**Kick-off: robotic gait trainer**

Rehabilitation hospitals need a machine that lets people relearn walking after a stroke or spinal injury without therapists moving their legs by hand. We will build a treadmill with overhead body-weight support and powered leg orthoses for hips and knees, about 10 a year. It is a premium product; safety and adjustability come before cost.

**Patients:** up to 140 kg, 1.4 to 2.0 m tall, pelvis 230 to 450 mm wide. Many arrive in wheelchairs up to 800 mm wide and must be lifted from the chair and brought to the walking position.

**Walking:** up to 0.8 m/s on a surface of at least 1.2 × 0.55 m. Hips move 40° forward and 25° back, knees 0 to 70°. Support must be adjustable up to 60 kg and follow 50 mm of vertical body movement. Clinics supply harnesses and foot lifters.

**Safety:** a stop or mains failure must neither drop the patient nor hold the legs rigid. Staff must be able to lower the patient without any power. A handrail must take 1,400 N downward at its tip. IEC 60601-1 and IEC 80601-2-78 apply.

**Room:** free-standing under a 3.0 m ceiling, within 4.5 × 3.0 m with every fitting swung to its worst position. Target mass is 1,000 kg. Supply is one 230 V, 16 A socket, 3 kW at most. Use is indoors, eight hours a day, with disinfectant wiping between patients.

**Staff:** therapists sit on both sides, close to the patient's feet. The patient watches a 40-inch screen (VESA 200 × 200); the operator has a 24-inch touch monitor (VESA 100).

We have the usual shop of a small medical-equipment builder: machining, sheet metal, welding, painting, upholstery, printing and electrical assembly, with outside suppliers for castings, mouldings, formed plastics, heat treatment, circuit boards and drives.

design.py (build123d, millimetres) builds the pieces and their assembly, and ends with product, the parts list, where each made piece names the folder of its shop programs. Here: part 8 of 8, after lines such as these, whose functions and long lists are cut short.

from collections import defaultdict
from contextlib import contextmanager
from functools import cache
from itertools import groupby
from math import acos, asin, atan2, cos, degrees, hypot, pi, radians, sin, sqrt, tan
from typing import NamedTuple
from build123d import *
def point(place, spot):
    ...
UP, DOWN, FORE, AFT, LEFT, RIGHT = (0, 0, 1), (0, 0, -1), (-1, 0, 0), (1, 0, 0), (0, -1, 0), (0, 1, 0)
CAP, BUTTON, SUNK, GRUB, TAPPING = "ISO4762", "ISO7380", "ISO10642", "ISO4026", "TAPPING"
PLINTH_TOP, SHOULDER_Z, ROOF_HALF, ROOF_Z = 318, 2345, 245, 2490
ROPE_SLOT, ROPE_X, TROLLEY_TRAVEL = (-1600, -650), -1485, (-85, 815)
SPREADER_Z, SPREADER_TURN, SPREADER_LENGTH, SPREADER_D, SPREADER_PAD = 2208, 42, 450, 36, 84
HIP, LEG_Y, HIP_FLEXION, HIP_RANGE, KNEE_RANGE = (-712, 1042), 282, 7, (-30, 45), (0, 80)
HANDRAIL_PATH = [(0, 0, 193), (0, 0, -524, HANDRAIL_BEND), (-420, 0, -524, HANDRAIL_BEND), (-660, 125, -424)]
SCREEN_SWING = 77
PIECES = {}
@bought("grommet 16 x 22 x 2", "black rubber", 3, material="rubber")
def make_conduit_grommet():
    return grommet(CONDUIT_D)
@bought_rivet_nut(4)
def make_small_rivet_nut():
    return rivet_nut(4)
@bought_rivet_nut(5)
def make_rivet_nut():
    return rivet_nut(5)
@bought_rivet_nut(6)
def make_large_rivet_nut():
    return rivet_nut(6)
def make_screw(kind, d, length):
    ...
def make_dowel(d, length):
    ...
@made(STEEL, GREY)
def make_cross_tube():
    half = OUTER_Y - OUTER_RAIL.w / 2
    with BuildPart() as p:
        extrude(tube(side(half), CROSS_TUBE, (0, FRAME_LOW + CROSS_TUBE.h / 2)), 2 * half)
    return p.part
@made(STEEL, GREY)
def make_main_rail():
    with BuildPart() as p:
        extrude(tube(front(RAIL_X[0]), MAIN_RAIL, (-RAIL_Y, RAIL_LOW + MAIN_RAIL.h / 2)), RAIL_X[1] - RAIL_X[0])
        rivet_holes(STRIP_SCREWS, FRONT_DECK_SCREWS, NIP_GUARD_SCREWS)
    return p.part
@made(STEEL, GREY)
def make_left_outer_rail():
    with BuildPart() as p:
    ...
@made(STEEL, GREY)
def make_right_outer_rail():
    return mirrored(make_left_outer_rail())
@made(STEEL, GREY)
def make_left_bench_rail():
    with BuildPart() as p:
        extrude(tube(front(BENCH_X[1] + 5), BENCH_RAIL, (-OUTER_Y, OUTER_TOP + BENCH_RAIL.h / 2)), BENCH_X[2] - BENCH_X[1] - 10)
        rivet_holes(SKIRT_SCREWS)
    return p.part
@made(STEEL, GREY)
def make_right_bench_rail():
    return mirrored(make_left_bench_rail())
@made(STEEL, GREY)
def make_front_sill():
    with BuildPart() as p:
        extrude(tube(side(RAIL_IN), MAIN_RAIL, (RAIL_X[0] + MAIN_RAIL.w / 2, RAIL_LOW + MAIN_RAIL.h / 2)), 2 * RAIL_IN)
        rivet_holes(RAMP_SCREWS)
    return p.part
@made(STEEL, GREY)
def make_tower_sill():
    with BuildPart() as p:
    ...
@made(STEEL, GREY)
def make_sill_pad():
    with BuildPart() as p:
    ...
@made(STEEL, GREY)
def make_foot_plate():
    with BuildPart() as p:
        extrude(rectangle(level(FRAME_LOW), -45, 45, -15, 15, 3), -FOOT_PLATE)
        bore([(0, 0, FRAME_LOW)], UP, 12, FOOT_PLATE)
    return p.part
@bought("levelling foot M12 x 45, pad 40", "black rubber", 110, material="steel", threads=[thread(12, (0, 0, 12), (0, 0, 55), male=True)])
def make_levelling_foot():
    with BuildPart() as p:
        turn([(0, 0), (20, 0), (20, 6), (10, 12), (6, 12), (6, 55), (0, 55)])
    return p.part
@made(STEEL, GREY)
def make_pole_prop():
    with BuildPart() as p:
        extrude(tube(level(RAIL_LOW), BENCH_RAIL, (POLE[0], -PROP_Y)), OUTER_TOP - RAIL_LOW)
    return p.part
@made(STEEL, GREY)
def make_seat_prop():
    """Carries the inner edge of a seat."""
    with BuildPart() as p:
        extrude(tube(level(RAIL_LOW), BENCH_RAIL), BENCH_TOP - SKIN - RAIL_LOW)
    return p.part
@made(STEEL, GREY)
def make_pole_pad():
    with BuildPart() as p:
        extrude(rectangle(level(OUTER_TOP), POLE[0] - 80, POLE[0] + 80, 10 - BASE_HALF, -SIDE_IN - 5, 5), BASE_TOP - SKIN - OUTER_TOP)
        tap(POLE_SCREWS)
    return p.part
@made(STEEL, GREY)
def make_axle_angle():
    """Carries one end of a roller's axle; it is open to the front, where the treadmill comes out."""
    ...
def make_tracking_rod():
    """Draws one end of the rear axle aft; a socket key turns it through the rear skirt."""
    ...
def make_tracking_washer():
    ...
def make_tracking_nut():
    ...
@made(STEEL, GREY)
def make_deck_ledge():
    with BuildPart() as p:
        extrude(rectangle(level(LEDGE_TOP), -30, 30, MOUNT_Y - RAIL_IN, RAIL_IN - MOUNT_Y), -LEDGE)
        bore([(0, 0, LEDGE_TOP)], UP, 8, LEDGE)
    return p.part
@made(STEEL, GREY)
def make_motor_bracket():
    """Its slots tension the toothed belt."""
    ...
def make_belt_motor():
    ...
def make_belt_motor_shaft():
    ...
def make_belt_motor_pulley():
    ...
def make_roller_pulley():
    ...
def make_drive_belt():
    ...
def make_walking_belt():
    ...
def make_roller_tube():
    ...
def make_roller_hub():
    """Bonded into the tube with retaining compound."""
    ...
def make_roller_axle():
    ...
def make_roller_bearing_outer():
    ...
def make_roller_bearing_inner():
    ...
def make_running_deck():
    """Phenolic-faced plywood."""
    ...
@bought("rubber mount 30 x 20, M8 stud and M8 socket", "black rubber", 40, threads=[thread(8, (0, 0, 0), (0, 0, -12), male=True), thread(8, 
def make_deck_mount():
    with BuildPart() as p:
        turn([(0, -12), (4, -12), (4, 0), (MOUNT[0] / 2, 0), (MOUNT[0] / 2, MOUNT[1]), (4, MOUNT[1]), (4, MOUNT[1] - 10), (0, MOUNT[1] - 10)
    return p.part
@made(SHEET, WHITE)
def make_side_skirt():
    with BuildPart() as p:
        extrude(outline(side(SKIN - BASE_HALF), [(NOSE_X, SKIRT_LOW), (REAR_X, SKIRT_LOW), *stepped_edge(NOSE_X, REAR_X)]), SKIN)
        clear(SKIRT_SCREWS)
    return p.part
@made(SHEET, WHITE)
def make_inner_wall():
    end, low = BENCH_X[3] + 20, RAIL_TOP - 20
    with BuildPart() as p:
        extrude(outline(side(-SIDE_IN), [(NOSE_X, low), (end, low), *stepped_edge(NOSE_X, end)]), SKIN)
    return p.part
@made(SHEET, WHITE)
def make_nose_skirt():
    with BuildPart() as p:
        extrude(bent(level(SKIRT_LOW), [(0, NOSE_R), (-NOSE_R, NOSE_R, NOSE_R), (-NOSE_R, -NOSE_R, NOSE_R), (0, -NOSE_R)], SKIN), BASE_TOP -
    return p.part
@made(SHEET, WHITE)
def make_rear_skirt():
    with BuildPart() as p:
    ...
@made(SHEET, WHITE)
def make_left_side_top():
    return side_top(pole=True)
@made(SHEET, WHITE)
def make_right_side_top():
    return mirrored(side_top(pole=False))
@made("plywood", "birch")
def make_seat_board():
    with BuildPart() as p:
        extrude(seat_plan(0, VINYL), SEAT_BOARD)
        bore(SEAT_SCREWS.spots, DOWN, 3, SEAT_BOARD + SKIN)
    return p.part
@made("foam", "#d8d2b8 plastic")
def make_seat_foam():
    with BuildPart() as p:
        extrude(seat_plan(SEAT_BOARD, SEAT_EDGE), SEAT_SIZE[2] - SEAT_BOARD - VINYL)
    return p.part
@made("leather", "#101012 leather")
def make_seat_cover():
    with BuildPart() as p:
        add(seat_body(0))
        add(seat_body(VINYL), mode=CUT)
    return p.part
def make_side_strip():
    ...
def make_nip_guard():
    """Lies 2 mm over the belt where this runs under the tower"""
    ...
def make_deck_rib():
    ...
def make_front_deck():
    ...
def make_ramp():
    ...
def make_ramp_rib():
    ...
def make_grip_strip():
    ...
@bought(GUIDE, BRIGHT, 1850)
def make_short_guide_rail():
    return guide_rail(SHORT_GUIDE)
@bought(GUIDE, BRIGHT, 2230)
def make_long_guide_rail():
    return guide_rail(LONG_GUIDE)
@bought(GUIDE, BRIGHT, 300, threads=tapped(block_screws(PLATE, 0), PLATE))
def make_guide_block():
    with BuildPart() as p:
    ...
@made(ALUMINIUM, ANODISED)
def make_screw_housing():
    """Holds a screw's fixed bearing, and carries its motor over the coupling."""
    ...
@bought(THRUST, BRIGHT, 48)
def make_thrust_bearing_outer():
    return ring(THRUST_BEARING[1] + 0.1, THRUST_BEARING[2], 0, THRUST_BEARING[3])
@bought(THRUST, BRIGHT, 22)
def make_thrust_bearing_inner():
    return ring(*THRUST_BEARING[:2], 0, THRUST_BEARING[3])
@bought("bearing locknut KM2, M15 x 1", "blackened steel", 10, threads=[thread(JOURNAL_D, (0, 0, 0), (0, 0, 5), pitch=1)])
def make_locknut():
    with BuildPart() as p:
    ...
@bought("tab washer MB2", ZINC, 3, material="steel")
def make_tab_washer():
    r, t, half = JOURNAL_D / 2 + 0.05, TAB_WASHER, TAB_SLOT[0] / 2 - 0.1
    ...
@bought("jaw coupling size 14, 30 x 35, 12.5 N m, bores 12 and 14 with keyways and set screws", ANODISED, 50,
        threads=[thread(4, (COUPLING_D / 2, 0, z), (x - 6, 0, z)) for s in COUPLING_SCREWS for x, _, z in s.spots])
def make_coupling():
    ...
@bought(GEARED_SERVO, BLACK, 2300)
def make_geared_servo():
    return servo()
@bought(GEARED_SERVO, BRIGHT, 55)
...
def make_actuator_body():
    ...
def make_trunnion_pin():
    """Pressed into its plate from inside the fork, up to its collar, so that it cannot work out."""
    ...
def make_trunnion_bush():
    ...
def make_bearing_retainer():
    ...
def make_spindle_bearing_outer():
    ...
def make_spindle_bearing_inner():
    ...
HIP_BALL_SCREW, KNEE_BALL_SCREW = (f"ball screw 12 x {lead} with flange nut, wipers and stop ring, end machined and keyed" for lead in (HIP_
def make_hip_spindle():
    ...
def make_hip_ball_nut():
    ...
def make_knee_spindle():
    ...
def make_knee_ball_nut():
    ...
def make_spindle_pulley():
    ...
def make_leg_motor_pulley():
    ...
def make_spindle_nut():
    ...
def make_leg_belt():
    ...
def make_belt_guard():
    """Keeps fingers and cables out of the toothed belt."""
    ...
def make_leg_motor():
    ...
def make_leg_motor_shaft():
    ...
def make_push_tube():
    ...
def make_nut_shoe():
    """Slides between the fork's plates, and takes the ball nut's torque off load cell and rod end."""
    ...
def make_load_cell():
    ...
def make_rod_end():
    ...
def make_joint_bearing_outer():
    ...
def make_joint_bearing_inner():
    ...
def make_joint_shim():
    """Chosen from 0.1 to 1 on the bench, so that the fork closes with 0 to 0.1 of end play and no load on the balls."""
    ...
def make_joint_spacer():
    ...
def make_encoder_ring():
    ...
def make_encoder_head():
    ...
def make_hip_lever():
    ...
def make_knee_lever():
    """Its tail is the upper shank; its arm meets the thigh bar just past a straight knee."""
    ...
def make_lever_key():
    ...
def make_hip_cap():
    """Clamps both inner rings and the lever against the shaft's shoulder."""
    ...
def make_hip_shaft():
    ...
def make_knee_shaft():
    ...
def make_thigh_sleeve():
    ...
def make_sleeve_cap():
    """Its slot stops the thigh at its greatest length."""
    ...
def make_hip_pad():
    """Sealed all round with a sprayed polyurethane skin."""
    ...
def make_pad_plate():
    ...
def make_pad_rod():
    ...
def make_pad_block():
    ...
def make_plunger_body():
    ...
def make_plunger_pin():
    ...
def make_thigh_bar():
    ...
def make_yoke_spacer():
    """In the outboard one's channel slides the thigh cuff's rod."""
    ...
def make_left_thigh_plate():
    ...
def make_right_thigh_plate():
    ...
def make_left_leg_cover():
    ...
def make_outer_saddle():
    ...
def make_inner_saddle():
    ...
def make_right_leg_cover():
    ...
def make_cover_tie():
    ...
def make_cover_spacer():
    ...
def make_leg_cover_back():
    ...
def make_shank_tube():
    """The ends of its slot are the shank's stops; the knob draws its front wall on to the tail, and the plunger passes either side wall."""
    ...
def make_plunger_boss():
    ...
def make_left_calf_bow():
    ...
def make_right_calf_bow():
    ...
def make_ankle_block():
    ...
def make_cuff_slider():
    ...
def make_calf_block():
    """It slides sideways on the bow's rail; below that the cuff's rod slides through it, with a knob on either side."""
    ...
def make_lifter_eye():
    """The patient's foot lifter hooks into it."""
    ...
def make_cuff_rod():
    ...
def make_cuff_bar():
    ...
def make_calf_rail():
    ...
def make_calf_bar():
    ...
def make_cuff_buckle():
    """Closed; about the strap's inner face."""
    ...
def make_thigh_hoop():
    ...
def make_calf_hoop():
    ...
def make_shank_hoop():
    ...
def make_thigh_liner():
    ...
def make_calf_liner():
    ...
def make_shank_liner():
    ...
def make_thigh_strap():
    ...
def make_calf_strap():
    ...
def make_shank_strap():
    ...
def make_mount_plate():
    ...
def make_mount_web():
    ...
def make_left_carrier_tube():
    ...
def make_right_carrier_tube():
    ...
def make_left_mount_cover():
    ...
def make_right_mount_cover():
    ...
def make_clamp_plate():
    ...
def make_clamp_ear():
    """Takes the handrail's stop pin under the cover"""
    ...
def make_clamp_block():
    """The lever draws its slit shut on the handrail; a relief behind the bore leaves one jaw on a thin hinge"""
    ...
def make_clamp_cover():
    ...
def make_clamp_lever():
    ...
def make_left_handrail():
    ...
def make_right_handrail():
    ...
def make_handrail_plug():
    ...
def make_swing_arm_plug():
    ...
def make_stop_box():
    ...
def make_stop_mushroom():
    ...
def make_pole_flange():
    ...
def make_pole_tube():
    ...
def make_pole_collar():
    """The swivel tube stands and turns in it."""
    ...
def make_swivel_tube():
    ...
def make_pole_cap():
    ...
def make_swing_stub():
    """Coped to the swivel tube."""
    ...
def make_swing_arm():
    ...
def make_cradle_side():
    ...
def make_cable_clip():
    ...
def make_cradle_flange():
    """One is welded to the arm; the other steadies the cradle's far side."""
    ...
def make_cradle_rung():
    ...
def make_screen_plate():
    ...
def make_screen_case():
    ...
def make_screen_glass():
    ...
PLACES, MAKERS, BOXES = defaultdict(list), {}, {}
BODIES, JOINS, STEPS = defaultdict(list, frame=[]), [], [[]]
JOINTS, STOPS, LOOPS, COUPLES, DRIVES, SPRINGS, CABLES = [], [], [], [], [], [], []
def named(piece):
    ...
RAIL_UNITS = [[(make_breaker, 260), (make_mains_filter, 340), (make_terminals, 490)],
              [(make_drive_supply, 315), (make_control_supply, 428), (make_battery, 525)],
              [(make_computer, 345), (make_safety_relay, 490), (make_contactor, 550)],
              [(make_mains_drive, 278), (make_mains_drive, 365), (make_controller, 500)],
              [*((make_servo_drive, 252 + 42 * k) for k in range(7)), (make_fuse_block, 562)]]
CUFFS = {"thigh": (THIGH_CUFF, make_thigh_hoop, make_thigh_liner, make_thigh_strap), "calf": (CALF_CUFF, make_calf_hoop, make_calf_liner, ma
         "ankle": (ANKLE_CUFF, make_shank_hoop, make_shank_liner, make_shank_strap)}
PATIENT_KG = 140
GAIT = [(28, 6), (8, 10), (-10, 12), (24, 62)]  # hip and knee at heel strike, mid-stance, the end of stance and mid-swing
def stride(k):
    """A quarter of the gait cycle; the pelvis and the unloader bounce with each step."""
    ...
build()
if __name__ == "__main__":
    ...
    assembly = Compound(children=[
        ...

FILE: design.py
        *[at * make_eye_nut() for at in PLACES["Eye nut"]],  # Eye nut
        *[at * make_spreader_yoke() for at in PLACES["Spreader yoke"]],  # Spreader yoke
        *[at * make_screw(BUTTON, 8, 25) for at in PLACES["Button screw M8x25"]],  # Button screw M8x25
        *[at * make_shackle() for at in PLACES["Shackle"]],  # Shackle
        *[at * make_screw(CAP, 6, 35) for at in PLACES["Cap screw M6x35"]],  # Cap screw M6x35
        *[at * make_centre_panel() for at in PLACES["Centre panel"]],  # Centre panel
        *[at * make_hose_connector() for at in PLACES["Hose connector"]],  # Hose connector
        *[at * make_hose_nut() for at in PLACES["Hose nut"]],  # Hose nut
        *[at * make_left_plinth() for at in PLACES["Left plinth"]],  # Left plinth
        *[at * make_mains_gland() for at in PLACES["Mains gland"]],  # Mains gland
        *[at * make_panel_nut() for at in PLACES["Panel nut"]],  # Panel nut
        *[at * make_mains_switch() for at in PLACES["Mains switch"]],  # Mains switch
        *[at * make_right_plinth() for at in PLACES["Right plinth"]],  # Right plinth
        *[at * make_rating_plate() for at in PLACES["Rating plate"]],  # Rating plate
        *[at * make_right_tower_cover() for at in PLACES["Right tower cover"]],  # Right tower cover
        *[at * make_crank_bung() for at in PLACES["Crank bung"]],  # Crank bung
        *[at * make_stop_button() for at in PLACES["Stop button"]],  # Stop button
        *[at * make_key_switch() for at in PLACES["Key switch"]],  # Key switch
        *[at * make_tower_roof() for at in PLACES["Tower roof"]],  # Tower roof
        *[at * make_boom_belly() for at in PLACES["Boom belly"]],  # Boom belly
        *[at * make_boom_hood() for at in PLACES["Boom hood"]],  # Boom hood
        *[at * make_boom_gusset() for at in PLACES["Boom gusset"]],  # Boom gusset
        *[at * make_boom_nose() for at in PLACES["Boom nose"]],  # Boom nose
        *[at * make_nose_disc() for at in PLACES["Nose disc"]],  # Nose disc
        *[at * make_belt_motor() for at in PLACES["Belt motor"]],  # Belt motor
        *[at * make_belt_motor_shaft() for at in PLACES["Belt motor shaft"]],  # Belt motor shaft
        *[at * make_belt_motor_pulley() for at in PLACES["Belt motor pulley"]],  # Belt motor pulley
        *[at * make_screw(GRUB, 5, 10) for at in PLACES["Set screw M5x10"]],  # Set screw M5x10
        *[at * make_screw(CAP, 6, 20) for at in PLACES["Cap screw M6x20"]],  # Cap screw M6x20
        *[at * make_walking_belt() for at in PLACES["Walking belt"]],  # Walking belt
        *[at * make_roller_tube() for at in PLACES["Roller tube"]],  # Roller tube
        *[at * make_roller_axle() for at in PLACES["Roller axle"]],  # Roller axle
        *[at * make_roller_hub() for at in PLACES["Roller hub"]],  # Roller hub
        *[at * make_roller_bearing_outer() for at in PLACES["Roller bearing outer"]],  # Roller bearing outer
        *[at * make_roller_bearing_inner() for at in PLACES["Roller bearing inner"]],  # Roller bearing inner
        *[at * make_running_deck() for at in PLACES["Running deck"]],  # Running deck
        *[at * make_roller_pulley() for at in PLACES["Roller pulley"]],  # Roller pulley
        *[at * make_screw(SUNK, 8, 25) for at in PLACES["Countersunk screw M8x25"]],  # Countersunk screw M8x25
        *[at * make_tracking_rod() for at in PLACES["Tracking rod"]],  # Tracking rod
        *[at * make_tracking_washer() for at in PLACES["Tracking washer"]],  # Tracking washer
        *[at * make_tracking_nut() for at in PLACES["Tracking nut"]],  # Tracking nut
        *[at * make_drive_belt() for at in PLACES["Drive belt"]],  # Drive belt
        *[at * make_nip_guard() for at in PLACES["Nip guard"]],  # Nip guard
        *[at * make_side_strip() for at in PLACES["Side strip"]],  # Side strip
        *[at * make_front_deck() for at in PLACES["Front deck"]],  # Front deck
        *[at * make_deck_rib() for at in PLACES["Deck rib"]],  # Deck rib
        *[at * make_ramp() for at in PLACES["Ramp"]],  # Ramp
        *[at * make_ramp_rib() for at in PLACES["Ramp rib"]],  # Ramp rib
        *[at * make_grip_strip() for at in PLACES["Grip strip"]],  # Grip strip
        *[at * make_screw(BUTTON, 6, 16) for at in PLACES["Button screw M6x16"]],  # Button screw M6x16
        *[at * make_station_flange() for at in PLACES["Station flange"]],  # Station flange
        *[at * make_monitor_arm() for at in PLACES["Monitor arm"]],  # Monitor arm
        *[at * make_monitor_arm_plug() for at in PLACES["Monitor arm plug"]],  # Monitor arm plug
        *[at * make_screw(CAP, 8, 20) for at in PLACES["Cap screw M8x20"]],  # Cap screw M8x20
        *[at * make_station_sleeve() for at in PLACES["Station sleeve"]],  # Station sleeve
        *[at * make_station_sleeve_lid() for at in PLACES["Station sleeve lid"]],  # Station sleeve lid
        *[at * make_monitor_plate() for at in PLACES["Monitor plate"]],  # Monitor plate
        *[at * make_keyboard_tray() for at in PLACES["Keyboard tray"]],  # Keyboard tray
        *[at * make_short_knob() for at in PLACES["Short knob"]],  # Short knob
        *[at * make_operator_monitor() for at in PLACES["Operator monitor"]],  # Operator monitor
        *[at * make_screw(CAP, 4, 12) for at in PLACES["Cap screw M4x12"]],  # Cap screw M4x12
        *[at * make_keyboard() for at in PLACES["Keyboard"]],  # Keyboard
        *[at * make_pendant() for at in PLACES["Pendant"]],  # Pendant
        *[at * make_cross_beam() for at in PLACES["Cross beam"]],  # Cross beam
        *[at * make_dowel(12, 50) for at in PLACES["Dowel 12x50"]],  # Dowel 12x50
        *[at * make_width_screw() for at in PLACES["Width screw"]],  # Width screw
        *[at * make_slider_plate() for at in PLACES["Slider plate"]],  # Slider plate
        *[at * make_slider_cheek() for at in PLACES["Slider cheek"]],  # Slider cheek
        *[at * make_width_nut() for at in PLACES["Width nut"]],  # Width nut
        *[at * make_width_shim() for at in PLACES["Width shim"]],  # Width shim
        *[at * make_left_cross_end() for at in PLACES["Left cross end"]],  # Left cross end
        *[at * make_screw(SUNK, 6, 25) for at in PLACES["Countersunk screw M6x25"]],  # Countersunk screw M6x25
        *[at * make_handwheel() for at in PLACES["Handwheel"]],  # Handwheel
        *[at * make_right_cross_end() for at in PLACES["Right cross end"]],  # Right cross end
        *[at * make_cross_tie() for at in PLACES["Cross tie"]],  # Cross tie
        *[at * make_back_beam() for at in PLACES["Back beam"]],  # Back beam
        *[at * make_back_post() for at in PLACES["Back post"]],  # Back post
        *[at * make_back_block() for at in PLACES["Back block"]],  # Back block
        *[at * make_back_plate() for at in PLACES["Back plate"]],  # Back plate
        *[at * make_back_rod() for at in PLACES["Back rod"]],  # Back rod
        *[at * make_back_pad() for at in PLACES["Back pad"]],  # Back pad
        *[at * make_pelvic_strap() for at in PLACES["Pelvic strap"]],  # Pelvic strap
        *[at * make_buckle_plug() for at in PLACES["Buckle plug"]],  # Buckle plug
        *[at * make_strap_plate() for at in PLACES["Strap plate"]],  # Strap plate
        *[at * make_screw(BUTTON, 5, 16) for at in PLACES["Button screw M5x16"]],  # Button screw M5x16
        *[at * make_buckle_socket() for at in PLACES["Buckle socket"]],  # Buckle socket
        *[at * make_screw(CAP, 6, 10) for at in PLACES["Cap screw M6x10"]],  # Cap screw M6x10
        *[at * make_long_knob() for at in PLACES["Long knob"]],  # Long knob
        *[at * make_cross_lid() for at in PLACES["Cross lid"]],  # Cross lid
        *[at * make_screw(BUTTON, 4, 12) for at in PLACES["Button screw M4x12"]],  # Button screw M4x12
        *[at * make_screw(CAP, 6, 30) for at in PLACES["Cap screw M6x30"]],  # Cap screw M6x30
        *[at * make_right_arm_plate() for at in PLACES["Right arm plate"]],  # Right arm plate
        *[at * make_joint_bearing_outer() for at in PLACES["Joint bearing outer"]],  # Joint bearing outer
        *[at * make_joint_bearing_inner() for at in PLACES["Joint bearing inner"]],  # Joint bearing inner
        *[at * make_trunnion_pin() for at in PLACES["Trunnion pin"]],  # Trunnion pin
        *[at * make_encoder_head() for at in PLACES["Encoder head"]],  # Encoder head
        *[at * make_screw(CAP, 3, 16) for at in PLACES["Cap screw M3x16"]],  # Cap screw M3x16
        *[at * make_board_spacer() for at in PLACES["Board spacer"]],  # Board spacer
        *[at * make_load_cell_board() for at in PLACES["Load cell board"]],  # Load cell board
        *[at * make_screw(CAP, 3, 12) for at in PLACES["Cap screw M3x12"]],  # Cap screw M3x12
        *[at * make_standoff() for at in PLACES["Standoff"]],  # Standoff
        *[at * make_screw(SUNK, 6, 20) for at in PLACES["Countersunk screw M6x20"]],  # Countersunk screw M6x20
        *[at * make_dowel(12, 80) for at in PLACES["Hardened dowel 12x80"]],  # Hardened dowel 12x80
        *[at * make_hip_buffer() for at in PLACES["Hip buffer"]],  # Hip buffer
        *[at * make_hip_shaft() for at in PLACES["Hip shaft"]],  # Hip shaft
        *[at * make_encoder_ring() for at in PLACES["Encoder ring"]],  # Encoder ring
        *[at * make_joint_shim() for at in PLACES["Joint shim"]],  # Joint shim
        *[at * make_screw(GRUB, 4, 5) for at in PLACES["Set screw M4x5"]],  # Set screw M4x5
        *[at * make_lever_key() for at in PLACES["Lever key"]],  # Lever key
        *[at * make_hip_lever() for at in PLACES["Hip lever"]],  # Hip lever
        *[at * make_actuator_body() for at in PLACES["Actuator body"]],  # Actuator body
        *[at * make_trunnion_bush() for at in PLACES["Trunnion bush"]],  # Trunnion bush
        *[at * make_spindle_bearing_outer() for at in PLACES["Spindle bearing outer"]],  # Spindle bearing outer
        *[at * make_spindle_bearing_inner() for at in PLACES["Spindle bearing inner"]],  # Spindle bearing inner
        *[at * make_bearing_retainer() for at in PLACES["Bearing retainer"]],  # Bearing retainer
        *[at * make_leg_motor() for at in PLACES["Leg motor"]],  # Leg motor
        *[at * make_leg_motor_shaft() for at in PLACES["Leg motor shaft"]],  # Leg motor shaft
        *[at * make_hip_spindle() for at in PLACES["Hip spindle"]],  # Hip spindle
        *[at * make_hip_ball_nut() for at in PLACES["Hip ball nut"]],  # Hip ball nut
        *[at * make_push_tube() for at in PLACES["Push tube"]],  # Push tube
        *[at * make_nut_shoe() for at in PLACES["Nut shoe"]],  # Nut shoe
        *[at * make_screw(CAP, 4, 16) for at in PLACES["Cap screw M4x16"]],  # Cap screw M4x16
        *[at * make_load_cell() for at in PLACES["Load cell"]],  # Load cell
        *[at * make_rod_end() for at in PLACES["Rod end"]],  # Rod end
        *[at * make_spindle_pulley() for at in PLACES["Spindle pulley"]],  # Spindle pulley
        *[at * make_spindle_nut() for at in PLACES["Spindle nut"]],  # Spindle nut
        *[at * make_screw(GRUB, 3, 4) for at in PLACES["Set screw M3x4"]],  # Set screw M3x4
        *[at * make_leg_motor_pulley() for at in PLACES["Leg motor pulley"]],  # Leg motor pulley
        *[at * make_leg_belt() for at in PLACES["Leg belt"]],  # Leg belt
        *[at * make_belt_guard() for at in PLACES["Belt guard"]],  # Belt guard
        *[at * make_dowel(8, 24) for at in PLACES["Hardened dowel 8x24"]],  # Hardened dowel 8x24
        *[at * make_joint_spacer() for at in PLACES["Joint spacer"]],  # Joint spacer
        *[at * make_parallel_link() for at in PLACES["Parallel link"]],  # Parallel link
        *[at * make_link_bush() for at in PLACES["Link bush"]],  # Link bush
        *[at * make_gas_spring_tube() for at in PLACES["Gas spring tube"]],  # Gas spring tube
        *[at * make_gas_spring_rod() for at in PLACES["Gas spring rod"]],  # Gas spring rod
        *[at * make_left_arm_plate() for at in PLACES["Left arm plate"]],  # Left arm plate
        *[at * make_pivot_pin() for at in PLACES["Pivot pin"]],  # Pivot pin
        *[at * make_pin_keeper() for at in PLACES["Pin keeper"]],  # Pin keeper
        *[at * make_arm_side() for at in PLACES["Arm side"]],  # Arm side
        *[at * make_hip_cap() for at in PLACES["Hip cap"]],  # Hip cap
        *[at * make_screw(SUNK, 6, 16) for at in PLACES["Countersunk screw M6x16"]],  # Countersunk screw M6x16
        *[at * make_arm_top() for at in PLACES["Arm top"]],  # Arm top
        *[at * make_hose_gland() for at in PLACES["Hose gland"]],  # Hose gland
        *[at * make_arm_belly() for at in PLACES["Arm belly"]],  # Arm belly
        *[at * make_conduit_connector() for at in PLACES["Conduit connector"]],  # Conduit connector
        *[at * make_arm_nose() for at in PLACES["Arm nose"]],  # Arm nose
        *[at * make_screw(BUTTON, 4, 10) for at in PLACES["Button screw M4x10"]],  # Button screw M4x10
        *[at * make_dowel(8, 16) for at in PLACES["Hardened dowel 8x16"]],  # Hardened dowel 8x16
        *[at * make_thigh_sleeve() for at in PLACES["Thigh sleeve"]],  # Thigh sleeve
        *[at * make_sleeve_cap() for at in PLACES["Sleeve cap"]],  # Sleeve cap
        *[at * make_screw(SUNK, 6, 50) for at in PLACES["Countersunk screw M6x50"]],  # Countersunk screw M6x50
        *[at * make_left_thigh_plate() for at in PLACES["Left thigh plate"]],  # Left thigh plate
        *[at * make_yoke_spacer() for at in PLACES["Yoke spacer"]],  # Yoke spacer
        *[at * make_thigh_bar() for at in PLACES["Thigh bar"]],  # Thigh bar
        *[at * make_screw(SUNK, 8, 40) for at in PLACES["Countersunk screw M8x40"]],  # Countersunk screw M8x40
        *[at * make_knee_shaft() for at in PLACES["Knee shaft"]],  # Knee shaft
        *[at * make_knee_lever() for at in PLACES["Knee lever"]],  # Knee lever
        *[at * make_knee_spindle() for at in PLACES["Knee spindle"]],  # Knee spindle
        *[at * make_knee_ball_nut() for at in PLACES["Knee ball nut"]],  # Knee ball nut
        *[at * make_right_thigh_plate() for at in PLACES["Right thigh plate"]],  # Right thigh plate
        *[at * make_leg_cover_back() for at in PLACES["Leg cover back"]],  # Leg cover back
        *[at * make_cover_spacer() for at in PLACES["Cover spacer"]],  # Cover spacer
        *[at * make_left_leg_cover() for at in PLACES["Left leg cover"]],  # Left leg cover
        *[at * make_outer_saddle() for at in PLACES["Outer saddle"]],  # Outer saddle
        *[at * make_conduit_gland() for at in PLACES["Conduit gland"]],  # Conduit gland
        *[at * make_inner_saddle() for at in PLACES["Inner saddle"]],  # Inner saddle
        *[at * make_cover_tie() for at in PLACES["Cover tie"]],  # Cover tie
        *[at * make_screw(SUNK, 3, 6) for at in PLACES["Countersunk screw M3x6"]],  # Countersunk screw M3x6
        *[at * make_screw(BUTTON, 4, 20) for at in PLACES["Button screw M4x20"]],  # Button screw M4x20
        *[at * make_right_leg_cover() for at in PLACES["Right leg cover"]],  # Right leg cover
        *[at * make_cuff_rod() for at in PLACES["Cuff rod"]],  # Cuff rod
        *[at * make_cuff_bar() for at in PLACES["Cuff bar"]],  # Cuff bar
        *[at * make_cuff_slider() for at in PLACES["Cuff slider"]],  # Cuff slider
        *[at * make_thigh_hoop() for at in PLACES["Thigh hoop"]],  # Thigh hoop
        *[at * make_thigh_liner() for at in PLACES["Thigh liner"]],  # Thigh liner
        *[at * make_cuff_buckle() for at in PLACES["Cuff buckle"]],  # Cuff buckle
        *[at * make_thigh_strap() for at in PLACES["Thigh strap"]],  # Thigh strap
        *[at * make_cuff_knob() for at in PLACES["Cuff knob"]],  # Cuff knob
        *[at * make_shank_tube() for at in PLACES["Shank tube"]],  # Shank tube
        *[at * make_ankle_block() for at in PLACES["Ankle block"]],  # Ankle block
        *[at * make_left_calf_bow() for at in PLACES["Left calf bow"]],  # Left calf bow
        *[at * make_plunger_boss() for at in PLACES["Plunger boss"]],  # Plunger boss
        *[at * make_calf_rail() for at in PLACES["Calf rail"]],  # Calf rail
        *[at * make_calf_block() for at in PLACES["Calf block"]],  # Calf block
        *[at * make_lifter_eye() for at in PLACES["Lifter eye"]],  # Lifter eye
        *[at * make_calf_bar() for at in PLACES["Calf bar"]],  # Calf bar
        *[at * make_calf_hoop() for at in PLACES["Calf hoop"]],  # Calf hoop
        *[at * make_calf_liner() for at in PLACES["Calf liner"]],  # Calf liner
        *[at * make_calf_strap() for at in PLACES["Calf strap"]],  # Calf strap
        *[at * make_shank_hoop() for at in PLACES["Shank hoop"]],  # Shank hoop
        *[at * make_shank_liner() for at in PLACES["Shank liner"]],  # Shank liner
        *[at * make_shank_strap() for at in PLACES["Shank strap"]],  # Shank strap
        *[at * make_shank_knob() for at in PLACES["Shank knob"]],  # Shank knob
        *[at * make_plunger_body() for at in PLACES["Plunger body"]],  # Plunger body
        *[at * make_plunger_pin() for at in PLACES["Plunger pin"]],  # Plunger pin
        *[at * make_pad_block() for at in PLACES["Pad block"]],  # Pad block
        *[at * make_screw(CAP, 5, 40) for at in PLACES["Cap screw M5x40"]],  # Cap screw M5x40
        *[at * make_pad_rod() for at in PLACES["Pad rod"]],  # Pad rod
        *[at * make_pad_plate() for at in PLACES["Pad plate"]],  # Pad plate
        *[at * make_hip_pad() for at in PLACES["Hip pad"]],  # Hip pad
        *[at * make_mount_plate() for at in PLACES["Mount plate"]],  # Mount plate
        *[at * make_mount_web() for at in PLACES["Mount web"]],  # Mount web
        *[at * make_left_carrier_tube() for at in PLACES["Left carrier tube"]],  # Left carrier tube
        *[at * make_clamp_plate() for at in PLACES["Clamp plate"]],  # Clamp plate
        *[at * make_clamp_ear() for at in PLACES["Clamp ear"]],  # Clamp ear
        *[at * make_screw(CAP, 10, 30) for at in PLACES["Cap screw M10x30"]],  # Cap screw M10x30
        *[at * make_left_mount_cover() for at in PLACES["Left mount cover"]],  # Left mount cover
        *[at * make_clamp_block() for at in PLACES["Clamp block"]],  # Clamp block
        *[at * make_clamp_cover() for at in PLACES["Clamp cover"]],  # Clamp cover
        *[at * make_clamp_lever() for at in PLACES["Clamp lever"]],  # Clamp lever
        *[at * make_left_handrail() for at in PLACES["Left handrail"]],  # Left handrail
        *[at * make_handrail_plug() for at in PLACES["Handrail plug"]],  # Handrail plug
        *[at * make_dowel(6, 50) for at in PLACES["Dowel 6x50"]],  # Dowel 6x50
        *[at * make_right_calf_bow() for at in PLACES["Right calf bow"]],  # Right calf bow
        *[at * make_right_carrier_tube() for at in PLACES["Right carrier tube"]],  # Right carrier tube
        *[at * make_right_mount_cover() for at in PLACES["Right mount cover"]],  # Right mount cover

        *[at * make_right_handrail() for at in PLACES["Right handrail"]],  # Right handrail
        *[at * make_stop_box() for at in PLACES["Stop box"]],  # Stop box
        *[at * make_stop_mushroom() for at in PLACES["Stop mushroom"]],  # Stop mushroom
        *[at * make_pole_flange() for at in PLACES["Pole flange"]],  # Pole flange
        *[at * make_pole_tube() for at in PLACES["Pole tube"]],  # Pole tube
        *[at * make_pole_collar() for at in PLACES["Pole collar"]],  # Pole collar
        *[at * make_dowel(12, 45) for at in PLACES["Hardened dowel 12x45"]],  # Hardened dowel 12x45
        *[at * make_swivel_tube() for at in PLACES["Swivel tube"]],  # Swivel tube
        *[at * make_swing_stub() for at in PLACES["Swing stub"]],  # Swing stub
        *[at * make_swing_arm() for at in PLACES["Swing arm"]],  # Swing arm
        *[at * make_cradle_flange() for at in PLACES["Cradle flange"]],  # Cradle flange
        *[at * make_screen_plate() for at in PLACES["Screen plate"]],  # Screen plate
        *[at * make_cradle_side() for at in PLACES["Cradle side"]],  # Cradle side
        *[at * make_screw(BUTTON, 6, 12) for at in PLACES["Button screw M6x12"]],  # Button screw M6x12
        *[at * make_swing_arm_plug() for at in PLACES["Swing arm plug"]],  # Swing arm plug
        *[at * make_cradle_rung() for at in PLACES["Cradle rung"]],  # Cradle rung
        *[at * make_screw(BUTTON, 8, 20) for at in PLACES["Button screw M8x20"]],  # Button screw M8x20
        *[at * make_cable_clip() for at in PLACES["Cable clip"]],  # Cable clip
        *[at * make_pole_cap() for at in PLACES["Pole cap"]],  # Pole cap
        *[at * make_dowel(12, 65) for at in PLACES["Hardened dowel 12x65"]],  # Hardened dowel 12x65
        *[at * make_screen_case() for at in PLACES["Screen case"]],  # Screen case
        *[at * make_screen_glass() for at in PLACES["Screen glass"]],  # Screen glass
        *[at * make_left_tower_cover() for at in PLACES["Left tower cover"]],  # Left tower cover
        *[at * make_rear_door() for at in PLACES["Rear door"]],  # Rear door
        *[at * make_crank_clip() for at in PLACES["Crank clip"]],  # Crank clip
        *[at * make_rescue_crank() for at in PLACES["Rescue crank"]],  # Rescue crank
    ])

    # Supply rails
    #   230 V 16 A: mains lead, mains switch, breaker, filter, 3 kVA isolating transformer, terminals; from there the control supply, the screen and the contactor.
    #   Earth: from the terminals' star point to studs on tower, base, rear door, both tower covers and the plinth with the mains entry; motors and screen by their cables.
    #   230 V 12 A behind the contactor: the drive supply, Mains drive-1 to the belt motor and Mains drive-2 to the winch (one 10 mm hybrid cable each).
    #   48 V 40 A (60 A peak) from the drive supply by two 16 mm2 cores to the fuse block; from it each servo drive has a 25 A fuse and a 2 x 2.5 mm2 lead of its own.
    #     Drives -1 to -4 go to the hips and knees (through the hoses and conduits, with keyed plugs at tower, arm and motor), -5 to the lift, -6 to the trolley
    #     and -7 to the unloader; each by one 8 mm hybrid cable for motor, encoder and, on the last three, brake.
    #   24 V 10 A from the control supply: the fan, and through the battery the logic of all nine drives, computer, controller, safety relay, monitor and pendant;
    #     on the controller's inputs the limit switches of lift and trolley, the hoist's sensor, the float switches, the spring gauge, the rope's load pin,
    #     and the two load cell boards, which feed load cells and joint encoders with 5 V. EtherCAT runs from the controller through all nine drives.
    #   The controller caps what all nine drives draw together, with the 48 V supply's own loss, at 2.5 kW.
    #   Stop circuit: both stop buttons and the key switch lie in the safety relay's two channels; it drops the contactor and the STO of all nine drives, and the brakes close.
    #   Without mains the battery opens the winch's brake from the pendant, and the shorted motor lets the patient down slowly; without any power the rescue crank does.
    # The lift goes through its whole range with the thighs at their shortest. Longer legs that meet the belt raise their arm, whose float switch ends the descent.
    # The rope runs over the trolley's and the unloader's sheaves, so the spreader also follows these. The winch makes up for the trolley, by 750 degrees over its travel,
    #   and has no end of its own: the hoist's sensor and the cord's range end its work. Under 30 N the sheave slide stands on its stop, and the winch unloads by the load pin.
    product = {
        "name": "RoboGait gait trainer",
        "yearly": 10,
        "pieces": {name: PIECES[name] for name in PLACES},
        "bodies": BODIES,
        "joins": JOINS,
        "joints": JOINTS,
        "stops": STOPS,
        "loops": LOOPS,
        "couples": COUPLES,
        "drives": DRIVES,
        "springs": SPRINGS,
        "cables": CABLES,
        "order": STEPS[0],
        "tolerances": {"together": [["Hip shaft", "Thigh sleeve"]]},
        "tools": [{"on": "Spreader bar-1", "at": [ROPE_X, 0, SPREADER_Z], "payload_kg": PATIENT_KG},
                  *({"on": cuff, "at": list(BOXES[cuff].center()), "payload_kg": 0.06 * PATIENT_KG} for cuff in named("Shank hoop"))],
        "carries": [{"on": [copy], "newtons": 10 * PATIENT_KG} for copy in ("Spreader bar-1", "Running deck-1", "Front deck-1", "Ramp-1", "Seat board-1")],
        "spec": {"size": [None, None, ROOF_Z], "grams": 1000000, "volts": 230, "watts": 3000, "mates": [["Screen plate-1", "VESA 200"], ["Monitor plate-1", "VESA 100"]],
                 "loads": [{"on": "Left handrail-1", "newtons": 10 * PATIENT_KG, "way": DOWN, "at": point(PLACES["Left handrail"][0], HANDRAIL_PATH[-1])}]},
        "show": [{"move": {"trolley": HIP[0] - ROPE_X, "screen": -SCREEN_SWING, "lift": -70, "left width": 45, "left hip pad": 18, "right hip pad": 18}, "seconds": 1.2},
                 {"move": {"winch": 200, "preload": -30, "unloader": 20}, "seconds": 0.8},
                 *(stride(k) for k in range(2 * len(GAIT)))],
    }
